# Fenced robot cell for moving cartons

**Who needs it and why**
- Packing plants still lift filled cartons by hand from two packing lanes onto one outgoing line.
- We build packing lines and want a cell for this job: a six-axis arm with a gripper, roller conveyors, and a fence with a door.
- Plants run two shifts. They will later fit heavier grippers for other goods.

**Work**
- Cartons: 440 x 355 x 300 mm, up to 8 kg, with an open seam along the middle of the top.
- Rate: 8 cartons a minute.
- Cartons queue nose to tail and lie anywhere across the lane.
- Arm: 210 kg at the tool flange, gripper included; 2.7 m from the first axis to the wrist's centre.
- Tool flange: ISO 9409-1-125-6-M10.

**Place**
- The two lanes come in at the front, 2,464 mm apart.
- The outgoing line crosses behind them at right angles and fills a gap of 7,250 mm between two machines. Roller tops are 590 mm above the floor.
- Fenced area: at most 5.2 m wide and 4.6 m deep, without the ends of the outgoing conveyor.
- Indoors, on concrete, with card dust. 400 V and 6 bar air are on site. The control cabinet is supplied separately.
- No single lift over 1,200 kg.

**Safety**
- ISO 10218-2, ISO 13855 and ISO 13857.
- Nobody may reach the moving arm from the sides or rear. The line's own guards close the front.
- The fence withstands a 500 N push at 1.2 m height.

**Business**
- 40 cells a year.
- Cost aim: €90,000 a cell without the cabinet, tooling included.
- We have machining, sheet-metal, welding, painting and assembly shops. Regular suppliers cover castings, forgings, mouldings, extrusions, gears, springs, electronics and automation parts.

---

## Where the arm stands

The lane spacing puts the arm midway, with each lane 1,232 mm to its side. The outgoing line runs 1,110 mm behind axis 1. Posts at 900 mm pitch give five bays across. The sides have four bays and a narrow one of 390 mm, which leaves a 460 mm aisle behind the outgoing conveyor. A fifth full bay would make the cell 4,660 mm deep, over the limit.

| Choice | Taken | Left, and why |
|---|---|---|
| Arm's place | Between the lanes | Behind the outgoing line: its tail swings at 0.55 m radius, so the cell would be over 4.6 m deep |
| Grip | Suction from above | Side jaws: a carton against the lane's guide leaves them no room |
| Link arm's balance | Gas-loaded cylinder | None, or a counterweight: see below |
| Wrist motors | Behind the elbow | In the neck: a 108 mm square motor, an 84 mm neck |
| Cartons' way out | Open hatch with light curtain | Tunnel: a mouth that passes these cartons also passes a person |
| Conveyors | Five like modules, 2,405 mm | One 7.2 m frame: a second set of jigs |

## Holding a carton beside its seam

Eight 32 mm cups at 0.4 bar vacuum pull 8 x 804 mm² x 0.04 N/mm² = 257 N, over three times the carton's 78 N. But an emergency stop of A1 from full speed pushes the carton sideways with about 84 N. At a friction of 0.5 that takes 84 / 0.5 + 78 = 246 N, only 11 N less than the cups pull, so a safe hold isn't shown: if cartons slip in tests, the cups must grow or the swing slow down. They stand clear of the seam, with 7 mm to spare at the carton's sides. An end stop squares the carton. A distance sensor, accurate to 2 mm, measures its sideways place, and the arm shifts its pick to suit.

Two 2,070 mm booms carry two such stations, one for each lane. Each has its own ejector channel and a filter against card dust, so a leak at one leaves the other working.

## Carrying 210 kg at full stretch

At 2,696 mm reach the flange is 2,561 mm from axis 2, so the load alone makes 210 x 9.81 x 2.561 = 5,280 N m. With the arm's own weight I estimate 9,000. The motor and reducer give 0.8 x 32 x 235 = 6,000 N m. Without a balancer both must grow. A counterweight 0.5 m behind the axis that only closes this gap weighs 3,000 / (9.81 x 0.5) = 610 kg. With it the arm would come to about 1,680 kg, more than the permitted lift.

The cylinder (63 mm bore, 32 mm rod) pulls 12.4 N/mm² x 2,313 mm² = 28.7 kN there. On a 239 mm lever that is 6,900 N m.

| Axis | Needed with 210 kg | Rated |
|---|---|---|
| A1 | No weight to hold; it must stop quickly | 4,900 N m |
| A2 | Under 5,000 after balancing (estimate) | 6,000 |
| A3 | 210 x 9.81 x 1.415 = 2,915, about 3,900 with own weight (estimate) | 4,900 |
| A4, A5 | 210 x 9.81 x 0.215 = 443, load centred at the flange | 1,200 |
| A6 | 8 x 9.81 x 0.615 = 48, one carton | 600 |

So the full 210 kg may have its centre at most 367 mm ahead of the flange or 291 mm off axis 6, not both at once, and less what acceleration and the wrist's own weight take. At 367 mm A2 and A3 carry 756 N m more, up to 5,756 of 6,000 and 4,656 of 4,900: too close for estimates, so the arm's own moments must be worked out first.

A1 turns more than a full circle, so a fixed stop would block its range. Its dog drags a slider against a steel crush tube, which folds up under 93 kN. A hard stop must work without the brake, so the tube has to take all of an estimated 7 kJ. A load centred 367 mm ahead of the flange, at 3.28 m from axis 1 instead of 2.91, adds 0.5 x 210 x (3.28² - 2.91²) x 2.15² = 1,100 J. That asks for a fold of at least 8,100 / 93 = 87 mm. A 100 mm tube folds by 65 mm and would leave a quarter of the energy to the brake. This one is 138 mm long and in the same proportion folds by 89 mm, which takes 93 kN x 89 mm = 8.3 kJ. That is only 2% over an estimate. A crash at full load, stretch and speed with the brake off must prove tube and track; if they fail, A1 needs a stronger tube or track, or a lower top speed.

## A slim wrist

Three nested shafts run through the forearm to reducers at A4, A5 and A6. The neck can then be 84 mm thick at its slimmest, and the A5 frame folds past it. The price is spur gears, bevel pairs and a belt.

## Air and cables past six joints

- **A1:** the conduit rises through the hollow reducer. Its 1,370 mm share 185° of twist, 135° a metre; the cables allow 360°.
- **A4:** the conduit winds round the wrist. A spring reel in the hose box takes the slack back.
- **A5:** hose and cable make one coil beside the joint.
- **A6:** a hollow swivel passes air and signals.

## Two holes in the fence

Each hatch has a type 4 light curtain of 14 mm resolution. It knows a carton by its outline and mutes only the beams that the carton covers. Beams that meet the rails are blanked, and plates close the slots beside them. Elsewhere the mesh has 34 mm openings, for which ISO 13857 asks for 200 mm to the arm. The arm can reach past the fence, so the controller's zones must be set to keep this distance too.

I estimate 690 kg m² about A1 with a carton at the lanes' distance. From 123°/s (2.15 rad/s) it stops in 690 x 2.15 / 4,900 = 0.30 s. With 0.05 s for curtain and logic, ISO 13855 asks for 1,600 x 0.35 = 560 mm, and for 720 mm under the rails, where two beams may be dark. The controller keeps the arm 600 mm from the live beams and 850 mm from the blanked band, which covers the lower beams too. For that, cartons are lifted 600 mm before the swing.

## What 40 a year allows

Patterns and drilling jigs pay at this number; dies don't. Castings get draft and about 4 mm of machining stock.

| Pieces | Material | Process |
|---|---|---|
| Base, column, link arm, neck | Ductile iron, for stiffness | Sand cast, machined |
| Arm, swing frame, other wrist housings | Aluminium A356, for low weight far out | Sand cast, T6, machined |
| Spur gears | 16MnCr5 | Hobbed, case-hardened |
| A4 and A5 tubes, cross shafts, balancer pins, tool flange | 42CrMo4 | Turned or sawn, ground where they run |
| Cylinder barrel and head | S355 | Machined, welded, honed as one bore |
| Gripper frame | Aluminium 6061-T6 | Sawn or laser cut, milled |
| Hose hood | ABS | Vacuum formed |
| Brackets, covers | Mostly S235 | Laser cut, some bent |
| Fence and conveyor frames | S235 tube | Sawn, powder coated; legs and panels welded |

Motors, reducers, bevel gears, rollers, mesh, ejectors, curtains and the gate lock are bought. One 24 V motor roller drives each module's other 21 rollers by round belts.

## Building and service

1. Join base, A1 reducer and column, and set them on the anchored bedplates.
2. Add the link arm, then the elbow.
3. Build the neck with its shafts and the A4 reducer on a bench and fit it. Then add the swing frame, the A5 and A6 drives and the wrist motors.
4. Pin the balancer without pressure, then fill it.
5. Fit gripper and cables, then conveyors, fence and curtains.

All rollers but the motor rollers snap out between standing rails. A crush tube is renewed after a crash.

## Check against the brief

| Target | Verdict |
|---|---|
| 210 kg | Motor and reducer ratings suffice with the load centred at the flange, for A2 and A3 by estimate; not shown for these two at 367 mm; castings and bearings to be tested. With the full load the controller slows A1 to about 90°/s at the lanes' distance, and to 28°/s at full stretch, to keep its stopping time (estimate, load centred at the flange; slower still with it further out) |
| 2.7 m reach | Met to the brief's rounding: 2,696 mm |
| Tool flange | Met: six M10 on a 125 mm circle, 80 mm pilot, 10 mm dowel hole |
| 8 a minute | To be tested; moves are planned at 5.5 s of the 7.5 s available |
| Two shifts | Life not shown; to be worked out for reducers, bearings, belt and cables |
| Carton and its position | Layout suits both; grip to be tested |
| Lanes, 590 mm height | Met: 2 x 1,232 = 2,464 mm; 565 + 25 = 590 mm |
| 7,250 mm gap | Met: 7,223 mm with end caps |
| 5.2 x 4.6 m | Met: 4.65 x 4.15 m over foot plates and gate handle |
| 1,200 kg lift | Arm estimated at 1,071 kg; to be weighed |
| Site, supplies | Suited; running in card dust to be tested |
| Safety standards | Not yet met: the front guards lack doors, see the weak spots. To be tested: stopping time must be measured, and a crash must prove the A1 stop |
| 500 N push | Calculated: stile 137 MPa, post about 75, foot 135, where S235 yields at 235. Anchors and gate to be tested |
| 40 a year | Processes chosen for it; capacity to be tested |
| €90,000 | Not costed. Like modules, sand castings and bought drives serve it |

Weak spots, of which I accept only the last as it is:

- The front is open. The cell may not run until the line's guards close it. Three more locks like the gate's come with each cell, for the doors in these guards. They join the gate lock in the safety circuit: the arm starts only when all four are locked, and not while one is unconnected.
- The gate opens behind the outgoing conveyor, so heavy service on the arm comes from the front. Whoever fetches a dropped carton through the gate must climb over loose rollers and may fall: the front guards need doors for this too, one between the lanes and one outside each, since the lanes end only 170 mm from the outgoing conveyor. They must lock like the gate, and the line's layout must leave a way to them. This need is missed so far: the doors' places and widths have to be worked out with the line's guards.
- From about 108° of A5 a corner of the gripper plate can meet the A4 reducer, and booms turned along the forearm can meet the hose box sooner; paths must avoid this, and the controller must be set to bar these poses.
- For 8 kg cartons alone the arm is far too strong. The later grippers justify it.

The model that follows has no doors at the front, and leaves out the three loose locks for them. No cell is released until they are settled and a crash has proved the A1 stop.

design.py (build123d, millimetres) builds the pieces and their assembly, and ends with product, the parts list, where each made piece names the folder of its shop programs. Its other words: bodies: what moves as one, the first standing still; joins: how the copies of a body hold; joints: a tree, each at 0 in the pose drawn; stops: copies that meet at the end of a range; loops: pins that close a linkage; couples: gears, screws, belts and cables; followers: pushed along until they touch; cables: drawn only; order: each copy with the way it comes from, and how far; show: about six seconds of the product at work; stands: false if it is held, hung or bolted down; mounted: what a wall, door or bench holds; pushed: stays until it is moved on; part_of: the larger machine; yearly: how many are made in a year; spec: the ratings, loads, sizes and flows of such a product; drives: what moves each axis; tools: tool points with their payload; harnesses: wires and cables with their ends, holds and runs, cut to length. Part 1 of 7:

FILE: design.py
"""Fenced carton-handling cell: a six-axis arm (210 kg, 2.7 m) with a suction gripper, three roller conveyors and a sliding gate."""

import math
from bisect import bisect
from collections import defaultdict
from functools import cache
from itertools import accumulate
from typing import NamedTuple

from build123d import *


X, Y, Z = Vector(1, 0, 0), Vector(0, 1, 0), Vector(0, 0, 1)
ORIGIN, CUT = Vector(0, 0, 0), Mode.SUBTRACT


def polar(radius, degrees):
    return radius * math.cos(math.radians(degrees)), radius * math.sin(math.radians(degrees))


def spaced(count, start=None):
    """Angles evenly round a circle; they straddle the first axis unless a start is given."""
    return tuple((180 / count if start is None else start) + 360 / count * k for k in range(count))


class Strip(NamedTuple):
    """Bent sheet of one width along y. The line, in (x, z), is the middle of the sheet; the inside radius is 1.5 thicknesses."""
    line: list
    thickness: float
    width: float


class EndStop(NamedTuple):
    """Dogs that swing about x, and meet buffers at both ends. Angles count from y toward z."""
    axis: str
    radius: float  # of the buffers' middle
    dogs: tuple  # each from and to, as drawn
    pads: tuple  # x of the buffers' middles


# Standard parts: ISO 261 pitches, ISO 273 clearance holes, ISO 4762 heads and their counterbores
PITCH = {3: 0.5, 4: 0.7, 5: 0.8, 6: 1, 8: 1.25, 10: 1.5, 12: 1.75, 16: 2, 20: 2.5, 24: 3}
PORT_PITCH, PORT_DRILL = {10: 1, 12: 1.5, 22: 1.5}, 10.5  # DIN 906 plugs and DIN 3852 ports
CLEAR = {3: 3.4, 4: 4.5, 5: 5.5, 6: 6.6, 8: 9, 10: 11, 12: 13.5, 16: 17.5, 20: 22, 24: 25}
HEAD = {3: 5.5, 4: 7, 5: 8.5, 6: 10, 8: 13, 10: 16, 12: 18, 16: 24}
HEX_KEY = {3: 2.5, 4: 3, 5: 4, 6: 5, 8: 6, 10: 8, 12: 10, 16: 14}
SINK = {3: 6.5, 4: 8, 5: 10, 6: 11, 8: 15, 10: 18, 12: 20, 16: 26, 20: 40, 24: 48}
RIVET_NUT = {4: (6, 10), 5: (7, 12), 6: (9, 14)}  # shank and hole, length

# Axes
CONCRETE = 100  # height of the floor's face; the tips of the robot's anchors in it are at z = 0
BEDPLATE_THICK, SHOULDER_HEIGHT, SHOULDER_OFFSET = 25, 675, 350
LINK, FOREARM, DROP, HAND = 1150, 1200, 41, 215
BASE_AT = Z * (CONCRETE + BEDPLATE_THICK)
A2_AT = Vector(0, -SHOULDER_OFFSET, SHOULDER_HEIGHT) + BASE_AT
A3_AT = A2_AT + Z * LINK
WRIST_AT = A3_AT + Vector(0, -FOREARM, -DROP)
RANGE = {"A1": [-185, 185], "A2": [-50, 85], "A3": [-210, 65], "A4": [-350, 350], "A5": [-125, 125], "A6": [-350, 350]}


class Reducer(NamedTuple):
    """A two-stage cycloidal reducer along z: spur stage at 0, the carrier's face at "height"."""
    pilot: float
    flange: float
    flange_z: tuple
    height: float
    bore: float
    carrier: float
    hole: float
    sun: float
    crank_pcd: float
    case_screws: tuple  # size, circle, angles
    carrier_screws: tuple
    bolted_through: bool = False


class Motor(NamedTuple):
    """A servo motor with brake and resolver: flange face at z = 0, shaft toward +z."""
    square: float
    length: float
    cap: tuple  # across flats, length
    flange: float
    pilot: float
    pcd: float
    screw: int
    shaft: tuple  # diameter, length


# Drives
POSTS = tuple(middle + step for middle in (60, 180, 300) for step in (-20, 0, 20))
RV1 = Reducer(440, 520, (40, 85), 165, 412, 370, 130, 156, 270, (12, 486, spaced(24)), (16, 310, spaced(12)))
RV2 = Reducer(330, 392, (25, 70), 160, 306, 270, 56, 44, 164, (12, 364, spaced(20)), (16, 204, spaced(18)))
RV3 = Reducer(280, 325, (25, 55), 130, 260, 228, 44, 34, 136, (10, 303, spaced(20)), (12, 176, spaced(18)))
RV4 = Reducer(180, 226, (5, 84), 90, 166, 146, 58, 56, 100, (8, 204, spaced(12)), (10, 126, POSTS), True)
RV5 = RV4._replace(flange=220, flange_z=(20, 53), case_screws=(8, 200, spaced(12)))
RV6 = Reducer(144, 176, (10, 30), 62, 132, 116, 24, 18, 68, (6, 161, spaced(12)), (6, 100, spaced(18)))
LARGE_MOTOR = Motor(190, 260, (150, 45), 14, 180, 215, 12, (32, 45))  # IEC 60072 flange FF215
SMALL_MOTOR = Motor(108, 200, (84, 56), 10, 95, 115, 8, (19, 55))  # IEC 60072 flange FF115
CENTRE_BEARING, INPUT_BEARING = (130, 165, 10), (15, 32, 9)  # of the A1 centre gear and of the A5 input shaft
PILOT_PLAY, MILLED_PLAY, PILOT_DEPTH = 0.04, 0.15, 4  # large pilots that set no gear mesh have both plays
H8 = 0.04  # the bores for large motors and reducer cases are gauged to the middle of their ISO 286 field
PRESS, K5, BOND = 0.06, 0.012, 0.04  # oversize of a pressed pin and of a bearing's seat (ISO 286 k5); gap for retaining compound
BEARINGS = {"6002": (15, 32, 9), "6006": (30, 55, 13), "6009": (45, 75, 16), "6702": (15, 21, 4), "6802": (15, 24, 5), "6814": (70, 90, 10)}
KEYS = {15: (5, 5, 3), 19: (6, 6, 3.5), 30: (8, 5, 3), 32: (10, 8, 5), 45: (8, 5, 3)}  # DIN 6885 by shaft: width, height, depth in the shaft; low form on tubes
STOCK, DRAFT, PARTING = 4, 1.2, 0.5  # machining allowance and least draft of the castings; how far a flat one's parting lies within that allowance
LEAD_IN, SMALL_LEAD_IN = (1.5, 3), (1, 2)  # cones that enter a seal, a bearing or a hub: a side, length

# End stops, met this many degrees past the controller's range
OVERRUN, BUFFER, BUFFER_SCREWS, BUFFER_SOLE = 1.5, (44, 30, 20), 24, 8
A2_STOP, A3_STOP = EndStop("A2", 253, ((0, 15), (185, 200)), (-93, -62)), EndStop("A3", 195, ((154, 171),), (-174,))
DRAG_RADIUS, DRAG_PAD = 295, (330, 112)  # A1 turns more than once round, so its dog drags a slider along an arc
DRAG_FOOT, DRAG_NOSE, DRAG_TRACK, A1_DOG_NOSE = (56, 10, 47.6), (36, 5, 85), (116, 58.5, 55), (44, 4, 50)  # sectors: radial width, half angle, height
DRAG_FLOOR, DRAG_COVER, DRAG_PLAY, DRAG_CORNER = 7, 12, 0.6, 8.5
DRAG_SCREWS, DRAG_COVER_SCREWS = [(254, (80, 100)), (336, (69, 83, 97, 111))], [(254, (39, 66, 114, 141)), (336, (39, 141))]
# At full stretch, load and speed A1 carries up to 8.1 kJ. A soft steel tube folds up under 93 kN and takes 8.3 kJ in 89 mm, without the brake; it is renewed after a crash.
CRUSH_TUBE, CRUSH_ARC = (32, 38), 27  # bore and outside; degrees of the track that it spans
A1_DOG = [(-106, -236, 8), (-106, -204, 8), (-45, -224, 30), (45, -224, 30), (106, -204, 8), (106, -236, 8), (24, -319, 8), (-24, -319, 8)]
A1_DOG_THICK, A1_DOG_SCREWS = 25, slice(16, 20)
DRAG_TRAVEL = RANGE["A1"][1] + OVERRUN - 180 + A1_DOG_NOSE[1] + DRAG_NOSE[1]

# Base frame and bedplates
BASE_HEIGHT, BASE_RADIUS, BASE_RIM, BASE_TOP_RADIUS, BASE_WALL, BASE_DECK = 210, 385, 45, 200, 16, 30
LUG_REACH, LUG_WIDTH, LUG_THICK, LUG_BOLTS = 470, 190, 41, (432, 58)
BASE_WINDOWS = [([(243, -26, 12), (336, -98, 12), (336, 98, 12), (243, 26, 12)], (0, 180, 270)), ([(238, -48, 12), (338, 0, 12), (238, 48, 12)], (225, 315))]
BEDPLATE = [(375, -90), (420, -145), (530, -145), (590, -90), (590, 90), (530, 145), (420, 145), (375, 90)]
BEDPLATE_ANCHORS, BEDPLATE_JACK = [(510, -110), (555, 0), (510, 110)], (515, 0)  # the thread between them takes a levelling screw
JUNCTION_HALF, JUNCTION_END, JUNCTION_HEIGHT, JUNCTION_WALL, JUNCTION_HATCH = 150, 640, 170, 10, 400
BOARD, BOARD_HOLES, BOARD_AT = (140, 110, 1.6), (130, 100), Vector(-35, 493, 20)
BULKHEAD, BULKHEAD_HOLE, EARTH_BOSSES = (402, 414), 90, [Vector(96, 515, 20), Vector(50, 580, 20)]
CABLE_TUBE, TUBE_MOUTH, BASE_CLAMP_AT = (100, 120, 240), 110, Vector(80, 455, 20)
CONE_GUIDE_AT = Vector(62, 200, 118)  # hangs in the base's cone and holds the conduit off the floor

# Rotating column; its origin is the middle of its underside
COLUMN_AT = BASE_AT + Z * (BASE_HEIGHT + RV1.height - RV1.flange_z[0])
SHOULDER = A2_AT - COLUMN_AT
COLUMN_RADIUS, COLUMN_DECK, COLUMN_CHAMBER, COLUMN_WALL = 268, 82, 66, 13
A1_MOTOR_AT = Vector(0, 184, 140)
A2_CASE_X, A2_MOTOR_X, BARREL_RADIUS, BARREL_END, POCKET_RADIUS = -30, 42, 222, 115, 140
BARREL_BLEND, POCKET_RIM, POCKET_BEVEL = 26, (160, 137, -12), [(-6, -24), (22, 24)]  # the slanting rim: x of its middle, its rise to the rear and to the top; its bevel: out, along
COLUMN_ROWS = [(-480, -10, 70, 220, 450, 2.4), (-410, -20, 112, 125, 520, 2.6), (-345, -24, 172, 80, 538, 2.6), (-275, -24, 252, 45, 522, 2.6),
               (-200, -24, 306, 24, 478, 2.6), (-125, -10, 330, 14, 412, 2.6), (-45, 66, 328, 12, 338, 2.6), (40, 104, 312, 12, 275, 2.6),
               (125, 130, 296, 16, 240, 2.6), (225, 150, 290, 50, 222, 2.6), (335, 200, 288, 110, 208, 2.6)]  # y, x0, x1, z0, z1, fullness
HORN_RIBS, HORN_RADIUS, HORN_END = ((-180, -148), (72, 94)), 42, 104
HORN_BACK = [(291, 3, 40), (517, 282, 46), (452, 351, 46)]
HORN_OUTLINE = [(150, 3), *HORN_BACK, (300, 250, 30), (292, 128, 40), (150, 76)]
HORN_GUSSET = [(0, 3), *HORN_BACK, (45, COLUMN_DECK - 1, 100), (0, COLUMN_DECK - 1)]  # the rib beside the cylinder leads its 43 kN straight down into the deck
HORN_SHELL = [(150, 3), *HORN_BACK, (316, 258, 20), (316, 130, 20), (250, 78), (150, 78)]
HORN_CHAMBER = [(330, 254, 8), (450, 334, 33), (500, 281, 33), (286, 25, 15), (268, 25, 4), (268, 74, 8), (330, 122, 30)]  # its walls close the horn to a box, against twist
HORN_POCKET, HORN_WINDOW = [(315, 62, 12), (425, 205, 14), (375, 275, 14), (320, 238, 14)], (-95, 15, 362, 415)
COLUMN_CLAMP_AT, OUTRIGGER_AT = Vector(245, 295, 216), Vector(-184, 335, 150)

# Counterbalance: it pulls along the line from its pivot through axis 2
BALANCE_X, BALANCE_TILT, BALANCE_SPAN, BALANCE_CRANK, PIN_FACE_X = -235, 4, 800, 245, -197
BALANCE_LINE = Vector(0, *polar(1, -BALANCE_TILT))
PIN_SEAT, PIN_COLLAR, PIN_JOURNAL, PIN_FILLET = (45, 70), (58, 20), (35, 36), 2  # diameter, length

# Link arm; its origin is on axis 2
LINK_ROWS = [(0, 168, -146, -300, -348), (150, 150, -166, -312, -374), (300, 131, -184, -318, -386), (500, 115, -196, -322, -391), (700, 107, -200, -322, -388),
             (930, 109, -200, -304, -360), (LINK, 120, -200, -272, -306)]  # z, half depth, x of the inner edge, the crease and the outer edge
LINK_CROWN, LINK_FACET, LINK_WALL = 16, 14, 13
LOWER_HUB, UPPER_HUB = (-45, -372), (-184, -328)  # x of the inner and the outer face
A2_CARRIER_X = A2_CASE_X + RV2.flange_z[0] - RV2.height
A3_CASE_X, A3_MOTOR_X, A3_WAIST = -138, 68, 26
A3_CARRIER_X = A3_CASE_X + RV3.flange_z[0] - RV3.height
HUB_WEB, HUB_COVER_THICK = 30, 5
LOWER_COVER, UPPER_COVER = (296, 276, 256), (244, 224, 206)  # outside, screw circle, opening
LINK_CLAMPS, LINK_CLAMP_HEADINGS = [Vector(-409, 0, 400), Vector(-409, 0, 650)], (108, 64)  # the conduit bows forward between them

# Arm; its origin is on axis 3
ARM_REAR, ARM_FRONT, ARM_WALL, WRIST_D = 166, -767, 10, 226
ARM_ROWS = [(ARM_FRONT - STOCK, -111, 111, -152, 70, 2), (-600, -111, 111, -152, 71, 2.05), (-350, -113, 113, -156, 78, 2.5), (-170, -114, 114, -160, 88, 2.7),
            (0, -114, 114, -162, 92, 2.6), (ARM_REAR + STOCK, -116, 116, -157, 75, 2.05)]  # y, x0, x1, z0, z1, fullness
ARM_FLAT = (62, -600, -330)  # height, from, to
TRAY_Z, TRAY_PADS = 152, (-285, 124)
GEAR_MODULE, WHEEL_TEETH, PINION_TEETH, WHEEL_WIDTH, BACKLASH = 2, 84, 36, 16, 0.1
GEAR_CENTRES = GEAR_MODULE * (WHEEL_TEETH + PINION_TEETH) / 2
GEAR_CASE, GEAR_CHAMBER, GEAR_CASE_PCD, PINION_FLOOR, LANTERN = (232, 68), (178, 44), 206, 4, 96
MOTOR_ANGLES, GEAR_CASE_SCREWS, GEAR_LOBE = {"A4": 135, "A5": 45}, (0, 90, 180, 225, 270, 315), 70

# Wrist; its pieces have their origin where axes 4, 5 and 6 meet
WRIST_REAR, A4_CASE_Y = FOREARM + ARM_FRONT, 357
A4_CARRIER_Y = A4_CASE_Y + RV4.flange_z[0] - RV4.height
NECK_FLANGE, NECK_HEAD, NECK_SIDE, A5_CARRIER_X, BEVEL_CHAMBER = 186, 62, -54, 50, (104, -38)
NECK_PROFILE = [(42, 30), (42, 95, 150), (51, 150, 150), (70, 205, 10), (91, 226), (NECK_FLANGE / 2 + 3, 232)]
NECK_BEARINGS, NECK_CAP_Y = (60, 141), 154
A5_CASE_X = A5_CARRIER_X + RV5.height - RV5.flange_z[1]
FLANGE_THICK = 15
A6_CASE_Y = FLANGE_THICK - HAND + RV6.height - RV6.flange_z[0]
RING_INSIDE, CHEEK, CHEEK_RADIUS, CHEEK_NOSE = 55, (-56, -92), 74, 40
SWING_BACK, SWING_CHAMBER, BEVEL_POCKET = -78, (64, -88), (42, Vector(-10, -77.5, 0))  # the raw back passes the neck at 5 mm; diameter and floor of the gear room
BELL_NECK, BELL_RIM, BELL_BLEND = (29, SWING_BACK), (RV6.flange / 2 - 1, -128), 6  # the cone behind the A6 reducer: radius, y
SWING_WEB, SWING_HAUNCH = [(-40, -99), (-144, -62, 8), (-144, 62, 8), (-40, 99)], ((10, 26, 46), (60, 82, 59))  # they carry A5's torque; the haunch: x, half height behind and in front
BELT_CENTRES, PULLEY_TEETH, PULLEY_D, PULLEY_X, BELT_POCKET_X = 100, 28, 43.4, (-72, -88), -68  # GT3 5M
BEVELS = {"Large": (34, 12, 30, 44, 54), "Small": (20, 9, 15, 24, 31)}  # teeth, face width, bore, hub, back face from the apex
CARTRIDGE_D, CARTRIDGE_PCD = 46, 58

# Wrist shafts; y from the wrist's centre
WHEEL_Y = {"A4": FOREARM + ARM_REAR, "A5": FOREARM + ARM_REAR + GEAR_CHAMBER[1]}  # the hub's face, against its bearing
WHEEL_LENGTH = {"A4": WHEEL_WIDTH + 2 + PINION_FLOOR, "A5": WHEEL_WIDTH + 2}
PINION_LENGTH, PINION_WIDTH, PINION_HUB, PINION_RECESS, PINION_WASHER = 37, 18, 34, (31, 7.5), (28, 3)
PINION_SLEEVE, SLEEVE_KEYWAY = (19.2, 30, GEAR_CASE[1] - 5 - PINION_FLOOR - 1 - PINION_LENGTH), 7  # behind the A4 pinion, in front of that of A5
GEAR_SEALS = {"A4 tube seal": (45, 62, 8), "Inner tube seal": (30, 37, 4), "A5 tube seal": (30, 47, 6)}
A4_TUBE = (36, 46, 396, WHEEL_Y["A4"] + WHEEL_LENGTH["A4"])  # bore, outside, from, to
A5_SEAL_Y = WHEEL_Y["A5"] + BEARINGS["6006"][2] + GEAR_SEALS["A5 tube seal"][2]
A5_TUBE = (21, 31, 32, A5_SEAL_Y + LEAD_IN[1])
COUPLING_D, COUPLING_HUB, COUPLING_SPIDER = 40, 25, (18, 16)  # jaw coupling, size 19: the hole in its spider, and the room between the shafts' ends
A6_SHAFT = (0, 15, 16, FOREARM + ARM_REAR + GEAR_CASE[1] + LANTERN - SMALL_MOTOR.shaft[1] - COUPLING_SPIDER[1])
A4_SEATS = [(45 + K5, A4_TUBE[2], 432), (45 + K5, WHEEL_Y["A4"] - 26, A4_TUBE[3])]  # ground: diameter, from, to
A5_SEATS = [(30 + K5, A5_TUBE[2], NECK_CAP_Y), (30 + K5, A4_TUBE[3] - 8, A5_TUBE[3])]
A4_KEYS, A5_KEYS = [(45, 413, 28), (45, WHEEL_Y["A4"] + 11, 14)], [(30, 47.5, 12), (30, WHEEL_Y["A5"] - 9, 14)]  # shaft, middle, length
A6_KEYS, CROSS_KEYS = [(15, 24, 12), (15, A6_SHAFT[3] - 12, 18)], [(15, 24, 12), (15, 79, 12)]
CROSS_SHAFT, CROSS_BEARINGS, CROSS_COLLAR, PULLEY_FLANGE = (16, 88), (35, 59), 20, (49, 1)
CROSS_SEATS = [(15 + K5, CROSS_SHAFT[0], CROSS_BEARINGS[0] + BEARINGS["6002"][2]), (15 + K5, CROSS_BEARINGS[1], CROSS_SHAFT[1])]
CROSS_SEAL, SEAL_SPACER = (CROSS_COLLAR, BEARINGS["6002"][1], 7), (27.5, 31.8, 3.9)  # between the two bearings of a cross shaft
NEEDLE_BEARING, NEEDLE_Y, STEADY_Y = (15, 22, 10), (33, 86), (505, 965)  # at rated torque the A6 bevel puts 520 N on the first needle bearing, which is rated 5.9 kN: 30,000 h
NEEDLE_SEAL, NEEDLE_SEAL_Y, NEEDLE_BORE = (*NEEDLE_BEARING[:2], 3), 98, (NEEDLE_BEARING[1], A5_TUBE[2], 102)  # the seal keeps the bevels' grease out of the tube
LOCATING_Y = (A5_TUBE[3] - 4 - BEARINGS["6802"][2], A5_TUBE[3] - 4)  # the ball bearing that takes the bevel's 90 N of thrust, and sets its mounting distance
BEVEL_SPACER, RING_WIDTH = CROSS_BEARINGS[0] - BEVELS["Small"][4], 1.2
A5_BORE, BORE_CONE = (BEARINGS["6802"][1], LOCATING_Y[0] + 0.15, A5_TUBE[3]), 0.6  # its floor is a cone of that slope, which only the bearing's outer ring touches
BORE_RING, SHAFT_RING = (21.8, 24.8, LOCATING_Y[1], LOCATING_Y[1] + RING_WIDTH), (14.4, 17.4, 0, RING_WIDTH)  # snap rings SB 24 and SW 15
SHAFT_RING_Y = (BEVELS["Small"][4], LOCATING_Y[0] - BEVEL_SPACER - RING_WIDTH)
HOUSING_WEB, HOUSING_RECESS, HOUSING_BORE, HOUSING_SEAL, CAP_THICK = 20, 172, 62, (56, 72, 8), 3
COLLAR_SCREW_Y, DOME_FOOT, DOME_RIM, DOME_INSIDE, DOME_TOP, DOME_CROWN = 263, A5_CARRIER_X + RV5.height - RV5.flange_z[0], 150, 160, 178, 55
TOOL_FACE = (160, 125, 80)  # ISO 9409-1-125-6-M10: outside, bolt circle, pilot

# Counterbalance cylinder along its own z, from the pivot
ROD_END_REACH, BARREL, BARREL_Z, HEAD_THICK = 80, (63, 80), (85, 395), 58
PISTON_Z, ROD_D, GLAND, GLAND_PCD, PORT_Z = (105, 140), 32, (104, 14, 25), 86, 424
BARREL_SEAT, PISTON_RECESS, WIPER = (79, 21), (25, 4), (40, 7)  # diameter, depth
STUD, CAP_THREAD, BARREL_THREAD = (24, 2, 30), (68, 1.5, 16), (68, 1.5, 18)  # diameter, pitch, length with the relief
ACCUMULATORS, ACCUMULATOR_D = [(-105, 36), (-105, -72)], 102
HEAD_OUTLINE = [(52, 54, 16), (-140, 54, 16), (-140, -90, 16), (-60, -90, 16), (52, -48, 16)]

# Hose box, clamps and brackets
HOOD_OUTLINE = [(-58, -418, 8), (338, -418, 8), (364, -386, 8), (364, 200, 8), (218, 342, 8), (36, 342, 8), (-84, 196, 8), (-84, -386, 8)]
HOOD_HEIGHT, HOOD_WALL, HOOD_DRAFT, HOOD_BEVEL, HOOD_EDGE, HOOD_RIM, TRAY_THICK = 123, 3, 3, 18, 7, 14, 5  # draft, edge radius and rim
CLAMPS = {"Trunk clamp": (73.5, 53), "Trunk guide": (80, 53), "Hose clamp": (63, 53), "Dress clamp": (59, 53), "Cable clamp": (47.5, 33), "Hose guide": (72, 53), "Coil clamp": (18, 22)}  # bore, height of the axis; for corrugated conduit NW 56, 48, 45 and 36, and for the coil
CLAMP_WIDTH, HOOD_GATE, TIE_MOUNT = 30, 91, 7
OUTLET_SLEEVE = [(88, 58), (80, 158)]  # the guide's collar and snout: diameter, reach
HOSE_OUTLET, HOSE_INLET = Vector(0, -404, TRAY_Z + TRAY_THICK), Vector(285, -404, TRAY_Z + TRAY_THICK)
TRAY_EAR = (-172, -390, -195)  # x, from y, to y
HOOD_STAY_AT, BEVEL_WAY = Vector(140, -407, TRAY_Z + TRAY_THICK), Vector(1, 0, 1).normalized()
HOOD_STAY_KNEE = Z * (HOOD_HEIGHT - HOOD_BEVEL - 7 + HOOD_STAY_AT.Y - HOOD_OUTLINE[0][1] - (HOOD_WALL + 1.5) * math.sqrt(2))
HOOD_STAY = Strip([(38, 1.5), (0, 1.5), *((p.X, p.Z) for p in (HOOD_STAY_KNEE, HOOD_STAY_KNEE + BEVEL_WAY * 20))], 3, 160)  # takes the two screws in the hood's bevel
HOSE_BEND_Y, REEL_AT, REEL, REEL_SCREWS = 198, Vector(127, 292, TRAY_Z + TRAY_THICK), (84, 64), 104  # the conduit's spare loop at rest; the reel: diameter, height
DROPPER_AT, DROPPER_SLANT = Vector(188, -350, TRAY_Z), 48  # its clamp leads the conduit down into the loop that hangs from the inlet
DROPPER, DROPPER_CLAMP = Strip([(45, -2.5), (2.5, -2.5), (2.5, -130)], 5, 50), Vector(5, 0, -110)
UNDER_TRAY = {"hose": Vector(-145, -365, TRAY_Z), "cable": Vector(-145, -228, TRAY_Z), "side": Vector(150, -100, TRAY_Z), "rear": Vector(200, 200, TRAY_Z)}
OUTRIGGER, OUTRIGGER_CLAMP = Strip([(-5, 25), (-5, -62), (-136, -62)], 10, 64), Vector(-106, 0, -67)

# Gripper; its origin is the middle of the tool face
GRIPPER_PLATE, GRIPPER_THICK, GRIPPER_RECESS = (430, 380), 20, 3
BOOM_LENGTH, BOOM_D, BOOM_WALL, BOOM_Y, BOOM_Z = 2070, 60, 3, -115, 130
BOOM_MARK = (6, 0.3)  # the groove round each boom by which it is centred on the plate: cutter, depth
BOOM_CLAMP, CLAMP_SLIT, CLAMP_SCREWS, PLATE_CLAMP_X = (50, 80, 100), 3, 78, 165
CLAMP_FACE = BOOM_CLAMP[1] / 2
RISER_HEIGHT = -BOOM_Y - CLAMP_FACE - GRIPPER_THICK + GRIPPER_RECESS
STATION_X, UPRIGHT_OFFSET, UPRIGHT_LENGTH, UPRIGHT, UPRIGHT_PORT = 615, 80, 500, (20, 40), 22  # the upright's bore and outside, and the thread in its ends
UPRIGHT_Y, PINCH_SCREW_Y = -37, -69  # from the boom clamp's face
ARM_LEAN, ARM_SEAT, ARM_Z = 30, (17, 18), (-222, -25, 25, 222)  # the spot face: diameter, distance from the upright's axis
CUP_ARM, BALL_D, SOCKET_D, HOLDER_FACE = (6, 18, 163, 9), 32, 46, 30  # the arm: bore, outside, length to the ball's centre, thread
CUP_STEM, CUP_VALVE, CUP_D, CUP_HEIGHT = 88, 50, 32, 20  # the stem that carries valve and cup
CUP_X, CUP_Z = 198, (-154, -54, 54, 154)  # the holders are swung inward, so that all eight cups of a station seal on this carton, beside its seam
FITTING = (28, 14)  # reach and height of the hose ports on an upright
END_BAR_X, END_BAR, END_BAR_Z, EJECTOR_Z = 1000, (50, 15), (-190, 300), 255
EJECTOR_PORTS = {name: Vector(-124, -35, z) for name, z in (("air", -38), ("signals", -12), ("station 2", 20), ("station 1", 48))}

# Dress pack at the wrist, from the wrist's centre. Each axis is crossed on its own, so that each keeps its whole range: the conduit winds round A4 out of the hose box
# and ends in two clamps that turn with the neck; hose and cable go on in a spiral wrap, coiled once round A5 beside the cheek; a swivel round the tool flange takes air and signals across A6.
COLLAR_FLAT, BRACKET_FOOT_Y, BRACKET_SCREWS, BRACKET_THICK, BRACKET_TOP = -110, (248, 276), 26, 8, 41
WRIST_CLAMPS = [Vector(-190, y, BRACKET_TOP) for y in (-106, 5)]  # the first grips, the second lets the conduit slide and eases its bend
HOSE_BRACKET = Strip([(-212, BRACKET_TOP - BRACKET_THICK / 2), (COLLAR_FLAT - BRACKET_THICK / 2, BRACKET_TOP - BRACKET_THICK / 2), (COLLAR_FLAT - BRACKET_THICK / 2, -25)], BRACKET_THICK, 2 * BRACKET_FOOT_Y[1])
BRACKET_PLAN = [(-160, BRACKET_FOOT_Y[1], 30), (-212, 190, 60), (-212, -122, 15), (-168, -122, 15), (-168, 170, 60), (-140, BRACKET_FOOT_Y[0], 6), *((0, y) for y in BRACKET_FOOT_Y)]
STAY_X, STAY_TONGUE, COIL_CLAMP, COIL_HEADING = (CHEEK[1] - 3 - BRACKET_THICK, CHEEK[1] - 3), (-161, -36), (20, 54), 170
SWIVEL_STAY = [(-172, -47, 5), (-62, -53, 10), (42, 42, 15), (36, 74, 15), (-20, 74, 30), (-88, 48, 10), (-98, -22, 15), (-172, -25, 5)]
SWIVEL_D, SWIVEL_Y, SWIVEL_PCD, SWIVEL_LUG = (161, 204, 228), (-175.5, -210), 184, 6  # bore, rotor, stator; the stator's rear and front
SWIVEL_INLETS = {"air": Vector(-124, -165, 8), "signals": Vector(-124, -165, 30)}
SWIVEL_OUTLETS, SWIVEL_NOSE = {"air": -12, "signals": 12}, GRIPPER_THICK + 2  # their angles on the rotor's face, and their length

STANDOFF = 8

# Fence
BAY, NARROW_BAY, FENCE_HEIGHT, FENCE_FRONT = 900, 390, 2500, -2050
FENCE_X, FENCE_REAR = 2.5 * BAY, FENCE_FRONT + 4 * BAY + NARROW_BAY
POST, POST_WALL, POST_CAP = 50, 3, 4
FOOT_PLATE, FOOT_ANCHORS, FOOT_THICK = (150, 100), (116, 66), 10
GUSSET, GUSSET_THICK = [(POST / 2 + y, FOOT_THICK + z) for y, z in ((0, 0), (32, 0), (8, 120), (0, 120))], 6
ANCHOR_LENGTH, ANCHOR_THREAD, ANCHOR_HOLE = 80, 12.5, 14  # concrete screw for a 10 mm drill
FRAME, FRAME_WALL, MIDDLE_RAIL = 30, 2, 50
PANEL_BOTTOM, MIDDLE_Z = 170, 1335
HATCH_TOP = MIDDLE_Z - MIDDLE_RAIL / 2
PANEL_SCREW_Z, HATCH_SCREW_Z = (300, 2380), (1450, 2380)
MESH_PITCH, MESH_WIRE, MESH_LAP = 40, 6, 15
GATE_WIDTH, GATE_BOTTOM, GATE_TOP, GATE_OFFSET, GATE_TRAVEL = 1350, 170, 2420, 50, (-430, 450)
TRACK, TRACK_LENGTH, TROLLEY_X, TROLLEY_LENGTH, HANGER_SCREWS = 50, 2750, (150, 1200), 100, 126
SWITCH_Z, BUMPER_Z, HANDLE_Z, HANDLE_SPAN = 1350, 330, 1450, 120
ACTUATOR, ACTUATOR_SCREWS, TONGUE, LOCK_BOTTOM, TRACK_BUFFER = (9, 24, 70), 50, (36, 4, 18), -110, 25

# Conveyors: five like modules, three of them end to end
MODULE, RAIL_Y, RAIL, RAIL_WALL, RAIL_Z = 2405, 325, (40, 100), 3, 580
RAIL_INSIDE, RAIL_UNDER = RAIL_Y - RAIL[0] / 2, RAIL_Z - RAIL[1] / 2
LONG_END, LONG_Y, SHORT_X, SHORT_FRONT = 3555, 1110, 1232, -1810
ROLLER_D, ROLLER_LENGTH, ROLLER_PITCH, ROLLERS, ROLLER_Z, AXLE_D = 50, 600, 105, 22, 565, 12
ROLLER_X = [(MODULE - (ROLLERS - 1) * ROLLER_PITCH) / 2 + ROLLER_PITCH * k for k in range(ROLLERS)]
BELT_D, BELT_RADIUS, BELT_Y = 5, 21.5, (272, 288)
GUIDE, GUIDE_Z, GUIDE_X = (8, 30), 612, (150, MODULE / 2, MODULE - 150)
TIE_BAR, TIE_X, TIE_Z = (40, 30), (30, MODULE - 30), 560
LEG, LEG_WALL, LEG_X, LEG_BOTTOM, BRACE_Z, BRACE = 50, 3, (150, 1150, 2150), 70, 220, (40, 80)
LEG_HEAD, LEG_HEAD_SCREWS, LEG_NUT, FOOT_D = (150, 50, 6), 116, 10, 80
STAY_THICK, STAY_SCREW_Z, STAY_SLOT = 5, 120, 20  # the slot lets the leg be levelled
AXLE_SLEEVE = (13, 20, 38)
BOX_SIZE, BOX_X, BOX_SCREWS = (250, 50, 80), {1: 800, -1: 1410}, 290  # by the side that the box hangs on
DRIVEN_ROLLER, SENSOR_GAP = {1: 9, -1: 15}, {1: 3, -1: 19}  # the sensor is at the end that the cartons run to
SENSOR_X, SENSOR_WINDOW, SENSOR_SOCKET = {side: ROLLER_X[gap] + ROLLER_PITCH / 2 for side, gap in SENSOR_GAP.items()}, 14, Vector(0, 18, -24)
CARTON, CARTON_WALL = (440, 355, 300), 4
CARTONS = [(2583, LONG_Y, 0), (3205, LONG_Y, 0), (-SHORT_X, 205, 90), (1210, 295, 90)]
FEED, LIFT = 90, 600
TIE_TOP, STOP_FACE = TIE_Z + TIE_BAR[1] / 2, CARTONS[3][1] + CARTON[0] / 2 - SHORT_FRONT - TIE_X[1]
CARTON_STOP = Strip([(20, 2.5), (-24, 2.5), (STOP_FACE + 2.5, 32), (STOP_FACE + 2.5, 75)], 5, 400)  # on the last tie bar of a short conveyor

# Guards of the two hatches, on the outer faces of their posts
CURTAIN, CURTAIN_FIELD, CURTAIN_END, CURTAIN_WINDOW = (30, 35), (150, 1500), 10, (16, 1)  # the housing's width and depth; lowest and highest beam
CURTAIN_BACK, CURTAIN_BRACKET, CURTAIN_SOCKET = 12, (30, 5), (12, 12)  # its front stands that far behind the post's middle; height, thickness; diameter, length
SHADOW_PLATE, SHADOW_SCREWS, SHADOW_SLOT, SHADOW_EDGE, SHADOW_GAP = (125, RAIL[1], 3), 60, 30, 10, 5  # closes the slot between post and rail, where the rails shade the beams


# ---------------------------------------------------------------- Features


class Holes(NamedTuple):
    """A pattern of like holes. They start at the points and run against "out"; kind: tap, screw (clearance), nut (for a rivet nut), drill or ream."""
    out: Vector
    points: list
    size: float
    depth: float
    kind: str = "tap"
    sink: float = 0  # depth of the counterbore
    through: bool = False
    pitch: float = 0  # if not coarse
    pointed: bool = False  # it ends in the drill's cone

    @property
    def d(self):
        return CLEAR[self.size] if self.kind == "screw" else RIVET_NUT[self.size][0] if self.kind == "nut" else self.size

    @property
    def lead(self):
        return self.pitch or PITCH[self.size]


class Seat(NamedTuple):
    """A round machined face or bore. "at" is the middle of its floor; "stock" is what the cutter takes above it; "cored" is the opening that it starts from."""
    out: Vector
    at: Vector
    d: float
    stock: float
    cored: float = 0
    lead: float = 0  # chamfer at the mouth


def across(way):
    """The two axes that a sketch square to this way is drawn in."""
    return (Y, Z) if abs(way.X) > 0.99 else (X, Z) if abs(way.Y) > 0.99 else (X, Y)


def spots(way, centre, pairs):
    u, v = across(way)
    return [Vector(centre) + u * a + v * b for a, b in pairs]


def circle(way, centre, pcd, angles):
    return spots(way, centre, [polar(pcd / 2, a) for a in angles])


def ports(out, points, depth, size=12):
    """Fine threads for plugs and fittings."""
    return Holes(out, points, size, depth, through=True, pitch=PORT_PITCH[size])


def radial(way, degrees):
    return circle(way, ORIGIN, 2, [degrees])[0]


def zero_mark(way, centre, radius, degrees):
    """One of the two gauge holes that lie side by side across a joint when it stands at its mastering angle, as drawn"""
    return Holes(radial(way, degrees), circle(way, centre, 2 * radius, [degrees]), 5, 6, "ream", pointed=True)


def corners(width, height):
    return [(a * width / 2, b * height / 2) for a, b in ((1, 1), (-1, 1), (-1, -1), (1, -1))]


def facing(way, at=ORIGIN, x_dir=None):
    return Plane(origin=at, x_dir=x_dir or (across(way)[0] if max(map(abs, way)) > 0.9999 else None), z_dir=way)


def outline(plane, points):
    """A sketch through points (u, v) or (u, v, corner radius)."""
    points = [p for p, q in zip(points, [*points[1:], points[0]]) if math.dist(p[:2], q[:2]) > 1e-9]
    with BuildSketch(plane) as sketch:
        Polygon(*[p[:2] for p in points], align=None)
        for u, v, radius in (p for p in points if len(p) > 2 and p[2]):
            fillet(sketch.vertices().sort_by_distance((u, v, 0))[0], radius)
    return sketch.sketch


def slab(way, start, end, points, mode=Mode.ADD):
    """An outline extruded along X, Y or Z from start to end."""
    u, v = across(way)
    return extrude(outline(Plane(origin=way * start, x_dir=u, z_dir=u.cross(v)), points), end - start, dir=way, mode=mode)


def block(x0, x1, y0, y1, z0, z1, radius=0, way=Z, mode=Mode.ADD):
    """A box; its edges along "way" are rounded."""
    spans = [(x0, x1), (y0, y1), (z0, z1)]
    start, end = spans.pop([X, Y, Z].index(way))
    (u0, u1), (v0, v1) = spans
    return slab(way, start, end, [(u0, v0, radius), (u1, v0, radius), (u1, v1, radius), (u0, v1, radius)], mode)


def turned(profile, way=Z, at=ORIGIN, mode=Mode.ADD):
    """A profile of (radius, height) revolved about the line through "at" along "way"."""
    u = facing(way).x_dir
    return revolve(outline(Plane(origin=at, x_dir=u, z_dir=u.cross(way)), profile), Axis(at, way), mode=mode)


def rods(way, points, d, length, mode=Mode.ADD):
    """Cylinders from the points along "way"."""
    with Locations(*[facing(way, p) for p in points]):
        Cylinder(d / 2, length, align=(Align.CENTER, Align.CENTER, Align.MIN), mode=mode)


def sleeve(bore, d, z0, z1, edge=0):
    """The profile of a ring with chamfered outer edges."""
    return [(bore / 2, z0), (d / 2 - edge, z0), (d / 2, z0 + edge), (d / 2, z1 - edge), (d / 2 - edge, z1), (bore / 2, z1)]


def lead_in(d, end, way, cone=LEAD_IN):
    """Cuts the cone on a shaft's end that lies at that height and looks up (1) or down (-1)."""
    side, length = cone
    turned([(d / 2 - side, end), (d / 2 + side, end), (d / 2 + side, end - 2 * way * length)], mode=CUT)


def mouth(d):
    """The profile of the lead-in of a bore in a shaft's end; the end face is at height 0."""
    return [(d / 2 + 0.4, 0), (d / 2, -0.8)]


def drill(*patterns, mode=CUT):
    for h in patterns:
        rods(-h.out, h.points, h.d, h.depth, mode)
        if h.kind == "tap" and not h.through:
            rods(-h.out, h.points, h.size - h.lead, h.depth + 2 * h.lead, mode)
        for p in h.points * h.pointed:
            turned([(0, h.depth), (h.d / 2, h.depth), (0, h.depth + 0.29 * h.d)], -h.out, p, mode)
        if h.sink:
            rods(-h.out, h.points, SINK[h.size], h.sink, mode)


def machine(*features, mode=CUT):
    for f in features:
        if isinstance(f, Holes):
            drill(f, mode=mode)
        else:
            turned([(0, 0), (f.d / 2, 0), (f.d / 2, f.stock - f.lead), (f.d / 2 + f.lead, f.stock), (0, f.stock)], f.out, f.at, mode)


def box_tube(way, length, width, height, wall):
    """A length of rectangular hollow section from the origin along X, Y or Z."""
    slab(way, 0, length, [(*p, 1.5 * wall) for p in corners(width, height)])
    slab(way, 0, length, [(*p, 0.5 * wall) for p in corners(width - 2 * wall, height - 2 * wall)], CUT)


def bent(strip):
    line, half = [Vector(p) for p in strip.line], strip.thickness / 2
    ways = [(b - a).normalized() for a, b in zip(line, line[1:])]
    sides = []
    for side in (1, -1):
        edge = []
        for p, a, b in zip(line, [ways[0], *ways], [*ways, ways[-1]]):
            q, turn = p + Z.cross(a + b) * (side * half / (1 + a.dot(b))), a.cross(b).Z
            edge.append((q.X, q.Y, 4 * half - side * math.copysign(half, turn) if abs(turn) > 1e-6 else 0))
        sides += edge[::side]
    slab(Y, -strip.width / 2, strip.width / 2, sides)


class Flat(NamedTuple):
    """A rectangular machined face about "at"."""
    out: Vector
    at: Vector
    size: tuple
    stock: float


class Spigot(NamedTuple):
    """A machined outside diameter; "at" is the middle of its root."""
    out: Vector
    at: Vector
    d: float
    stock: float


def machining_stock(f):
    """What one machined face or set of holes takes off a casting."""
    with BuildPart(mode=Mode.PRIVATE) as stock:
        if isinstance(f, Flat):
            extrude(outline(facing(f.out, f.at), corners(*f.size)), f.stock, dir=f.out)
        elif isinstance(f, Spigot):
            turned(sleeve(f.d, f.d + 30, 0, f.stock), f.out, f.at)
        else:
            machine(f, mode=Mode.ADD)
    return stock.part


def finish(*features):
    """Takes the machining stock off a casting, and drills it."""
    add([machining_stock(f) for f in features], mode=CUT)


def section(y, x0, x1, z0, z1, fullness):
    """A closed outline across Y. Fullness 2 is an ellipse, 6 nearly a rectangle."""
    power = lambda v: math.copysign(abs(v) ** (2 / fullness), v)
    fine = [Vector((x0 + x1 + (x1 - x0) * power(c)) / 2, y, (z0 + z1 + (z1 - z0) * power(s)) / 2) for c, s in (polar(1, a - 90) for a in range(361))]
    run = [0, *accumulate((b - a).length for a, b in zip(fine, fine[1:]))]
    marks = [(bisect(run, s := run[-1] * k / 24) - 1, s) for k in range(24)]
    points = [fine[i] + (fine[i + 1] - fine[i]) * ((s - run[i]) / (run[i + 1] - run[i])) for i, s in marks]
    return Face(Wire([Edge.make_spline([*points, points[0]], [X * (run[-1] / 24)] * 2, parameters=list(range(25)), scale=False)]))


def flowing(rows, wall=0, mode=Mode.ADD):
    """A smooth body along Y through rows (y, x0, x1, z0, z1, fullness); with a wall, the room inside it."""
    sections = []
    for k, row in enumerate(rows):
        a, b = rows[max(k - 1, 0)], rows[min(k + 1, len(rows) - 1)]
        sides = [row[i] + wall * math.hypot(1, (b[i] - a[i]) / (b[0] - a[0])) * (1 if i % 2 else -1) for i in range(1, 5)]
        sections.append(section(row[0] + wall * ((k == 0) - (k == len(rows) - 1)), *sides, row[5]))
    return loft(sections, mode=mode)


# Machined faces and holes of the robot's castings


def motor_seat(motor, out, point, wall, through=False):
    """Face, pilot and four threads for a motor."""
    return {"motor face": Seat(out, point, motor.pcd + 41, STOCK + 2, motor.pilot - 20),
            "motor pilot": Seat(out, point - out * (PILOT_DEPTH + 1), motor.pilot + H8, PILOT_DEPTH + 1, motor.pilot - 20, 0.8),
            "motor screws": Holes(out, circle(out, point, motor.pcd, spaced(4)), motor.screw, wall, through=through)}


def case_seat(rv, out, point, cored, face):
    """Face, pilot and bolt ring for a reducer's case."""
    size, pcd, angles = rv.case_screws
    return {"case face": Seat(out, point, face, STOCK + 2, rv.pilot - 20),
            "case pilot": Seat(out, point - out * (rv.flange_z[0] + 1), rv.pilot + H8, rv.flange_z[0] + 1, cored, 1),
            "case screws": Holes(out, circle(out, point, pcd, angles), size, 17 if rv is RV6 else 24)}


def named(prefix, features):
    return {f"{prefix} {name}": f for name, f in features.items()}


def pin_seat(point):
    return {"pin face": Seat(-X, point + X * PIN_FACE_X, PIN_COLLAR[0] + 4, STOCK + 2),
            "pin bore": Seat(-X, point + X * (PIN_FACE_X + PIN_SEAT[1] + 2), PIN_SEAT[0], PIN_SEAT[1] + 2, 0, PIN_FILLET)}


def stop_ends(stop):
    """The angle at which each buffer's face stands, and the side that its lug is on."""
    return [(edge + end + side * OVERRUN, side) for edge, end, side in zip((stop.dogs[0][0], stop.dogs[-1][1]), RANGE[stop.axis], (-1, 1))]


def buffer_seats(stop, centre):
    """Middle, normal and long side of each buffer's sole."""
    return [(centre + X * x + radial(X, a) * stop.radius + radial(X, a + 90 * side) * BUFFER[2], radial(X, a - 90 * side), radial(X, a)) for a, side in stop_ends(stop) for x in stop.pads]


def buffer_holes(stop, centre):
    return {f"buffer {k + 1}": Holes(out, [p + along * (s * BUFFER_SCREWS / 2) for s in (-1, 1)], 5, 10) for k, (p, out, along) in enumerate(buffer_seats(stop, centre))}


def hub_features(rv, centre, carrier_x, hub, cover, rim):
    """One end of the link arm: the seat on the reducer's carrier, and the opening through which it is bolted."""
    size, pcd, angles = rv.carrier_screws
    return {"rim": Seat(X, centre + X * hub[0], rim, STOCK + 2, rv.pilot),
            "pilot": Seat(X, centre + X * carrier_x, rv.carrier + MILLED_PLAY, PILOT_DEPTH, pcd - 56, 0.8),
            "tooling": Holes(X, circle(X, centre + X * carrier_x, pcd - 90, spaced(4)), 9, HUB_WEB, "drill", through=True),
            "web": Seat(-X, centre + X * (carrier_x - HUB_WEB), pcd + SINK[size] + 4, STOCK + 2, pcd - SINK[size] - 18),
            "screws": Holes(-X, circle(X, centre + X * (carrier_x - HUB_WEB), pcd, angles), size, HUB_WEB, "screw", through=True),
            "cover face": Seat(-X, centre + X * hub[1], cover[0] + 4, 26, cover[2] - 10),
            "cover screws": Holes(-X, circle(X, centre + X * hub[1], cover[1], spaced(6)), 6, 13)}


LUG_SPOTS = [Vector(LUG_BOLTS[0], s * LUG_BOLTS[1], LUG_THICK).rotate(Axis.Z, a) for a in spaced(4) for s in (-1, 1)]
HATCH_AT = Vector(0, (JUNCTION_HATCH + JUNCTION_END) / 2, JUNCTION_HEIGHT)
HATCH_SIZE = (2 * JUNCTION_HALF, JUNCTION_END - JUNCTION_HATCH)
PANEL_AT, PANEL_SIZE = Vector(0, JUNCTION_END, JUNCTION_HEIGHT / 2), (2 * JUNCTION_HALF, JUNCTION_HEIGHT - 10)
DRAG_AT = Z * JUNCTION_HEIGHT
GROMMET_AT = Vector(BASE_CLAMP_AT.X, BULKHEAD[0], BASE_CLAMP_AT.Z + CLAMPS["Trunk clamp"][1])

BASE = {
    "sole": Seat(-Z, ORIGIN, 2 * LUG_REACH + 30, STOCK + 2, 2 * BASE_RADIUS - 90),
    "box sole": Flat(-Z, Y * 555, (2 * JUNCTION_HALF + 20, 190), STOCK + 2),
    "screw face": Seat(-Z, Z * (BASE_HEIGHT - BASE_DECK), RV1.carrier_screws[1] + 30, STOCK + 4, 270),
    "top": Seat(Z, Z * (BASE_HEIGHT + PILOT_DEPTH), 2 * BASE_TOP_RADIUS + 10, STOCK + 2, 100),
    "pilot": Seat(Z, Z * BASE_HEIGHT, RV1.carrier + MILLED_PLAY, PILOT_DEPTH, 100, 0.8),
    "tube seat": Seat(Z, Z * (BASE_HEIGHT - 20), CABLE_TUBE[1], 20, 100, 1),
    "carrier screws": Holes(Z, circle(Z, Z * BASE_HEIGHT, *RV1.carrier_screws[1:]), 16, BASE_DECK, "screw", through=True),
    **{f"lug face {k + 1}": Seat(Z, p, 50, 12) for k, p in enumerate(LUG_SPOTS)},
    "lug bolts": Holes(Z, LUG_SPOTS, 24, LUG_THICK, "screw", through=True),
    "lug tooling": Holes(Z, circle(Z, Z * (LUG_THICK + 2), 2 * LUG_BOLTS[0], spaced(4)), 9, LUG_THICK + 2, "drill", through=True),
    "deck tooling": Holes(Z, circle(Z, Z * BASE_HEIGHT, 230, spaced(8)), 9, BASE_DECK, "drill", through=True),
    "hatch face": Flat(Z, HATCH_AT, (HATCH_SIZE[0] + 20, HATCH_SIZE[1] + 20), STOCK + 1),
    "hatch screws": Holes(Z, spots(Z, HATCH_AT, corners(HATCH_SIZE[0] - 22, HATCH_SIZE[1] - 60)), 5, 10),
    **{f"board boss {k + 1}": Seat(Z, p, 24, STOCK + 2) for k, p in enumerate(spots(Z, BOARD_AT, corners(*BOARD_HOLES)))},
    "board screws": Holes(Z, spots(Z, BOARD_AT, corners(*BOARD_HOLES)), 3, 8),
    "panel face": Flat(Y, PANEL_AT, (PANEL_SIZE[0] + 20, PANEL_SIZE[1] + 30), STOCK + 2),
    "panel screws": Holes(Y, spots(Y, PANEL_AT, corners(PANEL_SIZE[0] - 22, PANEL_SIZE[1] - 50)), 5, 10),
    "clamp face": Seat(Z, BASE_CLAMP_AT, 44, STOCK + 2),
    "clamp": Holes(Z, [BASE_CLAMP_AT], 8, 12),
    "guide face": Seat(-Z, CONE_GUIDE_AT, 44, STOCK + 2),
    "guide": Holes(-Z, [CONE_GUIDE_AT], 8, 12),
    **{f"earth face {k + 1}": Seat(Z, p, 28, STOCK + 2) for k, p in enumerate(EARTH_BOSSES)},  # left bare of paint
    "earth": Holes(Z, EARTH_BOSSES, 6, 12),
    "stop pad": Flat(Z, DRAG_AT + Y * DRAG_RADIUS, (DRAG_PAD[0], DRAG_PAD[1] + 6), STOCK + 1),
    "stop screws": Holes(Z, spots(Z, DRAG_AT, [polar(r, a) for r, angles in DRAG_SCREWS for a in angles]), 12, 20, through=True),
    "sump": Seat(Z, Vector(-79, 0, BASE_HEIGHT - 4), 32, 4),
    "drain": ports(-Z, [Vector(-86, 0, BASE_HEIGHT - BASE_DECK + 6)], BASE_DECK - 10),
    "A1 zero": zero_mark(Z, Z * (BASE_HEIGHT - 4), BASE_TOP_RADIUS + 1, 180),
}
PIVOT = SHOULDER + BALANCE_LINE * BALANCE_SPAN
COLUMN = {
    **named("A1", case_seat(RV1, -Z, ORIGIN, RV1.pilot - 20, 2 * COLUMN_RADIUS + 10)),
    "bearing seat": Seat(-Z, Z * (COLUMN_CHAMBER + 6), CENTRE_BEARING[1] + BOND, 6, 116, 1),
    "seal seat": Seat(-Z, Z * (COLUMN_CHAMBER + 18), 150, 12, 116, 1),
    **named("A1", motor_seat(LARGE_MOTOR, Z, A1_MOTOR_AT, 22)),
    "clamp face": Seat(Z, COLUMN_CLAMP_AT, 50, 12),
    "clamp": Holes(Z, [COLUMN_CLAMP_AT], 8, 12),
    "A1 oil": ports(Z, spots(Z, Z * COLUMN_DECK, [(-185, -40), (-122, 80), (-70, -180), (-115, -20)]), COLUMN_DECK - COLUMN_CHAMBER),
    **named("A2", case_seat(RV2, -X, SHOULDER + X * A2_CASE_X, 300, 2 * BARREL_RADIUS + 10)),
    **buffer_holes(A2_STOP, SHOULDER),
    **pin_seat(PIVOT),
    "outrigger face": Seat(-X, OUTRIGGER_AT, 76, STOCK + 2),
    "outrigger": Holes(-X, spots(X, OUTRIGGER_AT, [(-16, 0), (16, 0)]), 8, 17),
    **named("A2", motor_seat(LARGE_MOTOR, X, SHOULDER + X * A2_MOTOR_X, 22, through=True)),
    "A2 oil": ports(X, circle(X, SHOULDER + X * A2_MOTOR_X, 230, (90, -68)), 22),
    "A1 zero": zero_mark(Z, Z * 14, COLUMN_RADIUS, 180),
    "A2 zero": zero_mark(X, SHOULDER + X * (A2_CASE_X + 12), BARREL_RADIUS, 36),
}
CRANK = BALANCE_LINE * BALANCE_CRANK
LINK_ARM = {
    **named("A2", hub_features(RV2, ORIGIN, A2_CARRIER_X, LOWER_HUB, LOWER_COVER, 460)),
    **named("A3", hub_features(RV3, Z * LINK, A3_CARRIER_X, UPPER_HUB, UPPER_COVER, 340)),
    **pin_seat(CRANK),
    **{f"clamp face {k + 1}": Seat(-X, p, 50, STOCK + 2) for k, p in enumerate(LINK_CLAMPS)},
    "clamps": Holes(-X, LINK_CLAMPS, 8, 12),
    **buffer_holes(A3_STOP, Z * LINK),
    "A2 zero": zero_mark(X, X * (LOWER_HUB[0] - 12), 224, 36),
    "A3 zero": zero_mark(X, Vector(UPPER_HUB[0] - 12, 0, LINK), 166, 216),
}
ARM_NOSE, ARM_TAIL = Vector(0, ARM_FRONT, -DROP), Vector(0, ARM_REAR, -DROP)
WRIST_SPIGOT, WRIST_PCD = 120, 150
A3_OIL = [ports(way, [X * (A3_CASE_X + RV3.flange_z[0]) + way * 163.5], 14) for way in circle(X, ORIGIN, 2, (144, 270))]  # filler and drain
ARM = {
    **case_seat(RV3, -X, X * A3_CASE_X, 30, 338),
    "seal seat": Seat(-X, X * (A3_CASE_X + RV3.flange_z[0] + 9), 62, 8, 30, 0.8),
    **{f"oil pocket {k + 1}": Seat(-X, X * (A3_CASE_X + RV3.flange_z[0] + 7) + h.out * 120, 22, 6) for k, h in enumerate(A3_OIL)},
    **{f"oil way {k + 1}": h._replace(size=PORT_DRILL, depth=38, kind="drill") for k, h in enumerate(A3_OIL)},
    **{f"oil plug {k + 1}": h for k, h in enumerate(A3_OIL)},
    **motor_seat(LARGE_MOTOR, X, X * A3_MOTOR_X, 19),
    "nose": Seat(-Y, ARM_NOSE, WRIST_D + 10, STOCK + 2, 90),
    "wrist pilot": Seat(-Y, ARM_NOSE + Y * 6, WRIST_SPIGOT + MILLED_PLAY, 6, 90, 0.8),
    "wrist screws": Holes(-Y, circle(Y, ARM_NOSE, WRIST_PCD, spaced(12)), 10, 22),
    "tail": Seat(Y, ARM_TAIL, GEAR_CASE[0] + 20, STOCK + 2, 50),
    "bearing seat": Seat(Y, ARM_TAIL - Y * BEARINGS["6009"][2], BEARINGS["6009"][1] + BOND, BEARINGS["6009"][2], 50, 0.8),
    "tube seal seat": Seat(Y, ARM_TAIL - Y * (BEARINGS["6009"][2] + GEAR_SEALS["A4 tube seal"][2]), *GEAR_SEALS["A4 tube seal"][1:], 50, 0.5),
    "gear case screws": Holes(Y, circle(Y, ARM_TAIL, GEAR_CASE_PCD, GEAR_CASE_SCREWS), 8, 19),
    "gear case dowels": Holes(Y, circle(Y, ARM_TAIL, GEAR_CASE_PCD, (200, 340)), 8, 12, "ream"),
    **{f"pad {k + 1}": Flat(Z, Vector(0, y, TRAY_Z), (110, 36), STOCK + 1) for k, y in enumerate(TRAY_PADS)},
    "tray screws": Holes(Z, [Vector(x, y, TRAY_Z) for y in TRAY_PADS for x in (-38, 38)], 8, 17),
    "A3 zero": zero_mark(X, X * (A3_CASE_X + 12), 164, 216),
}
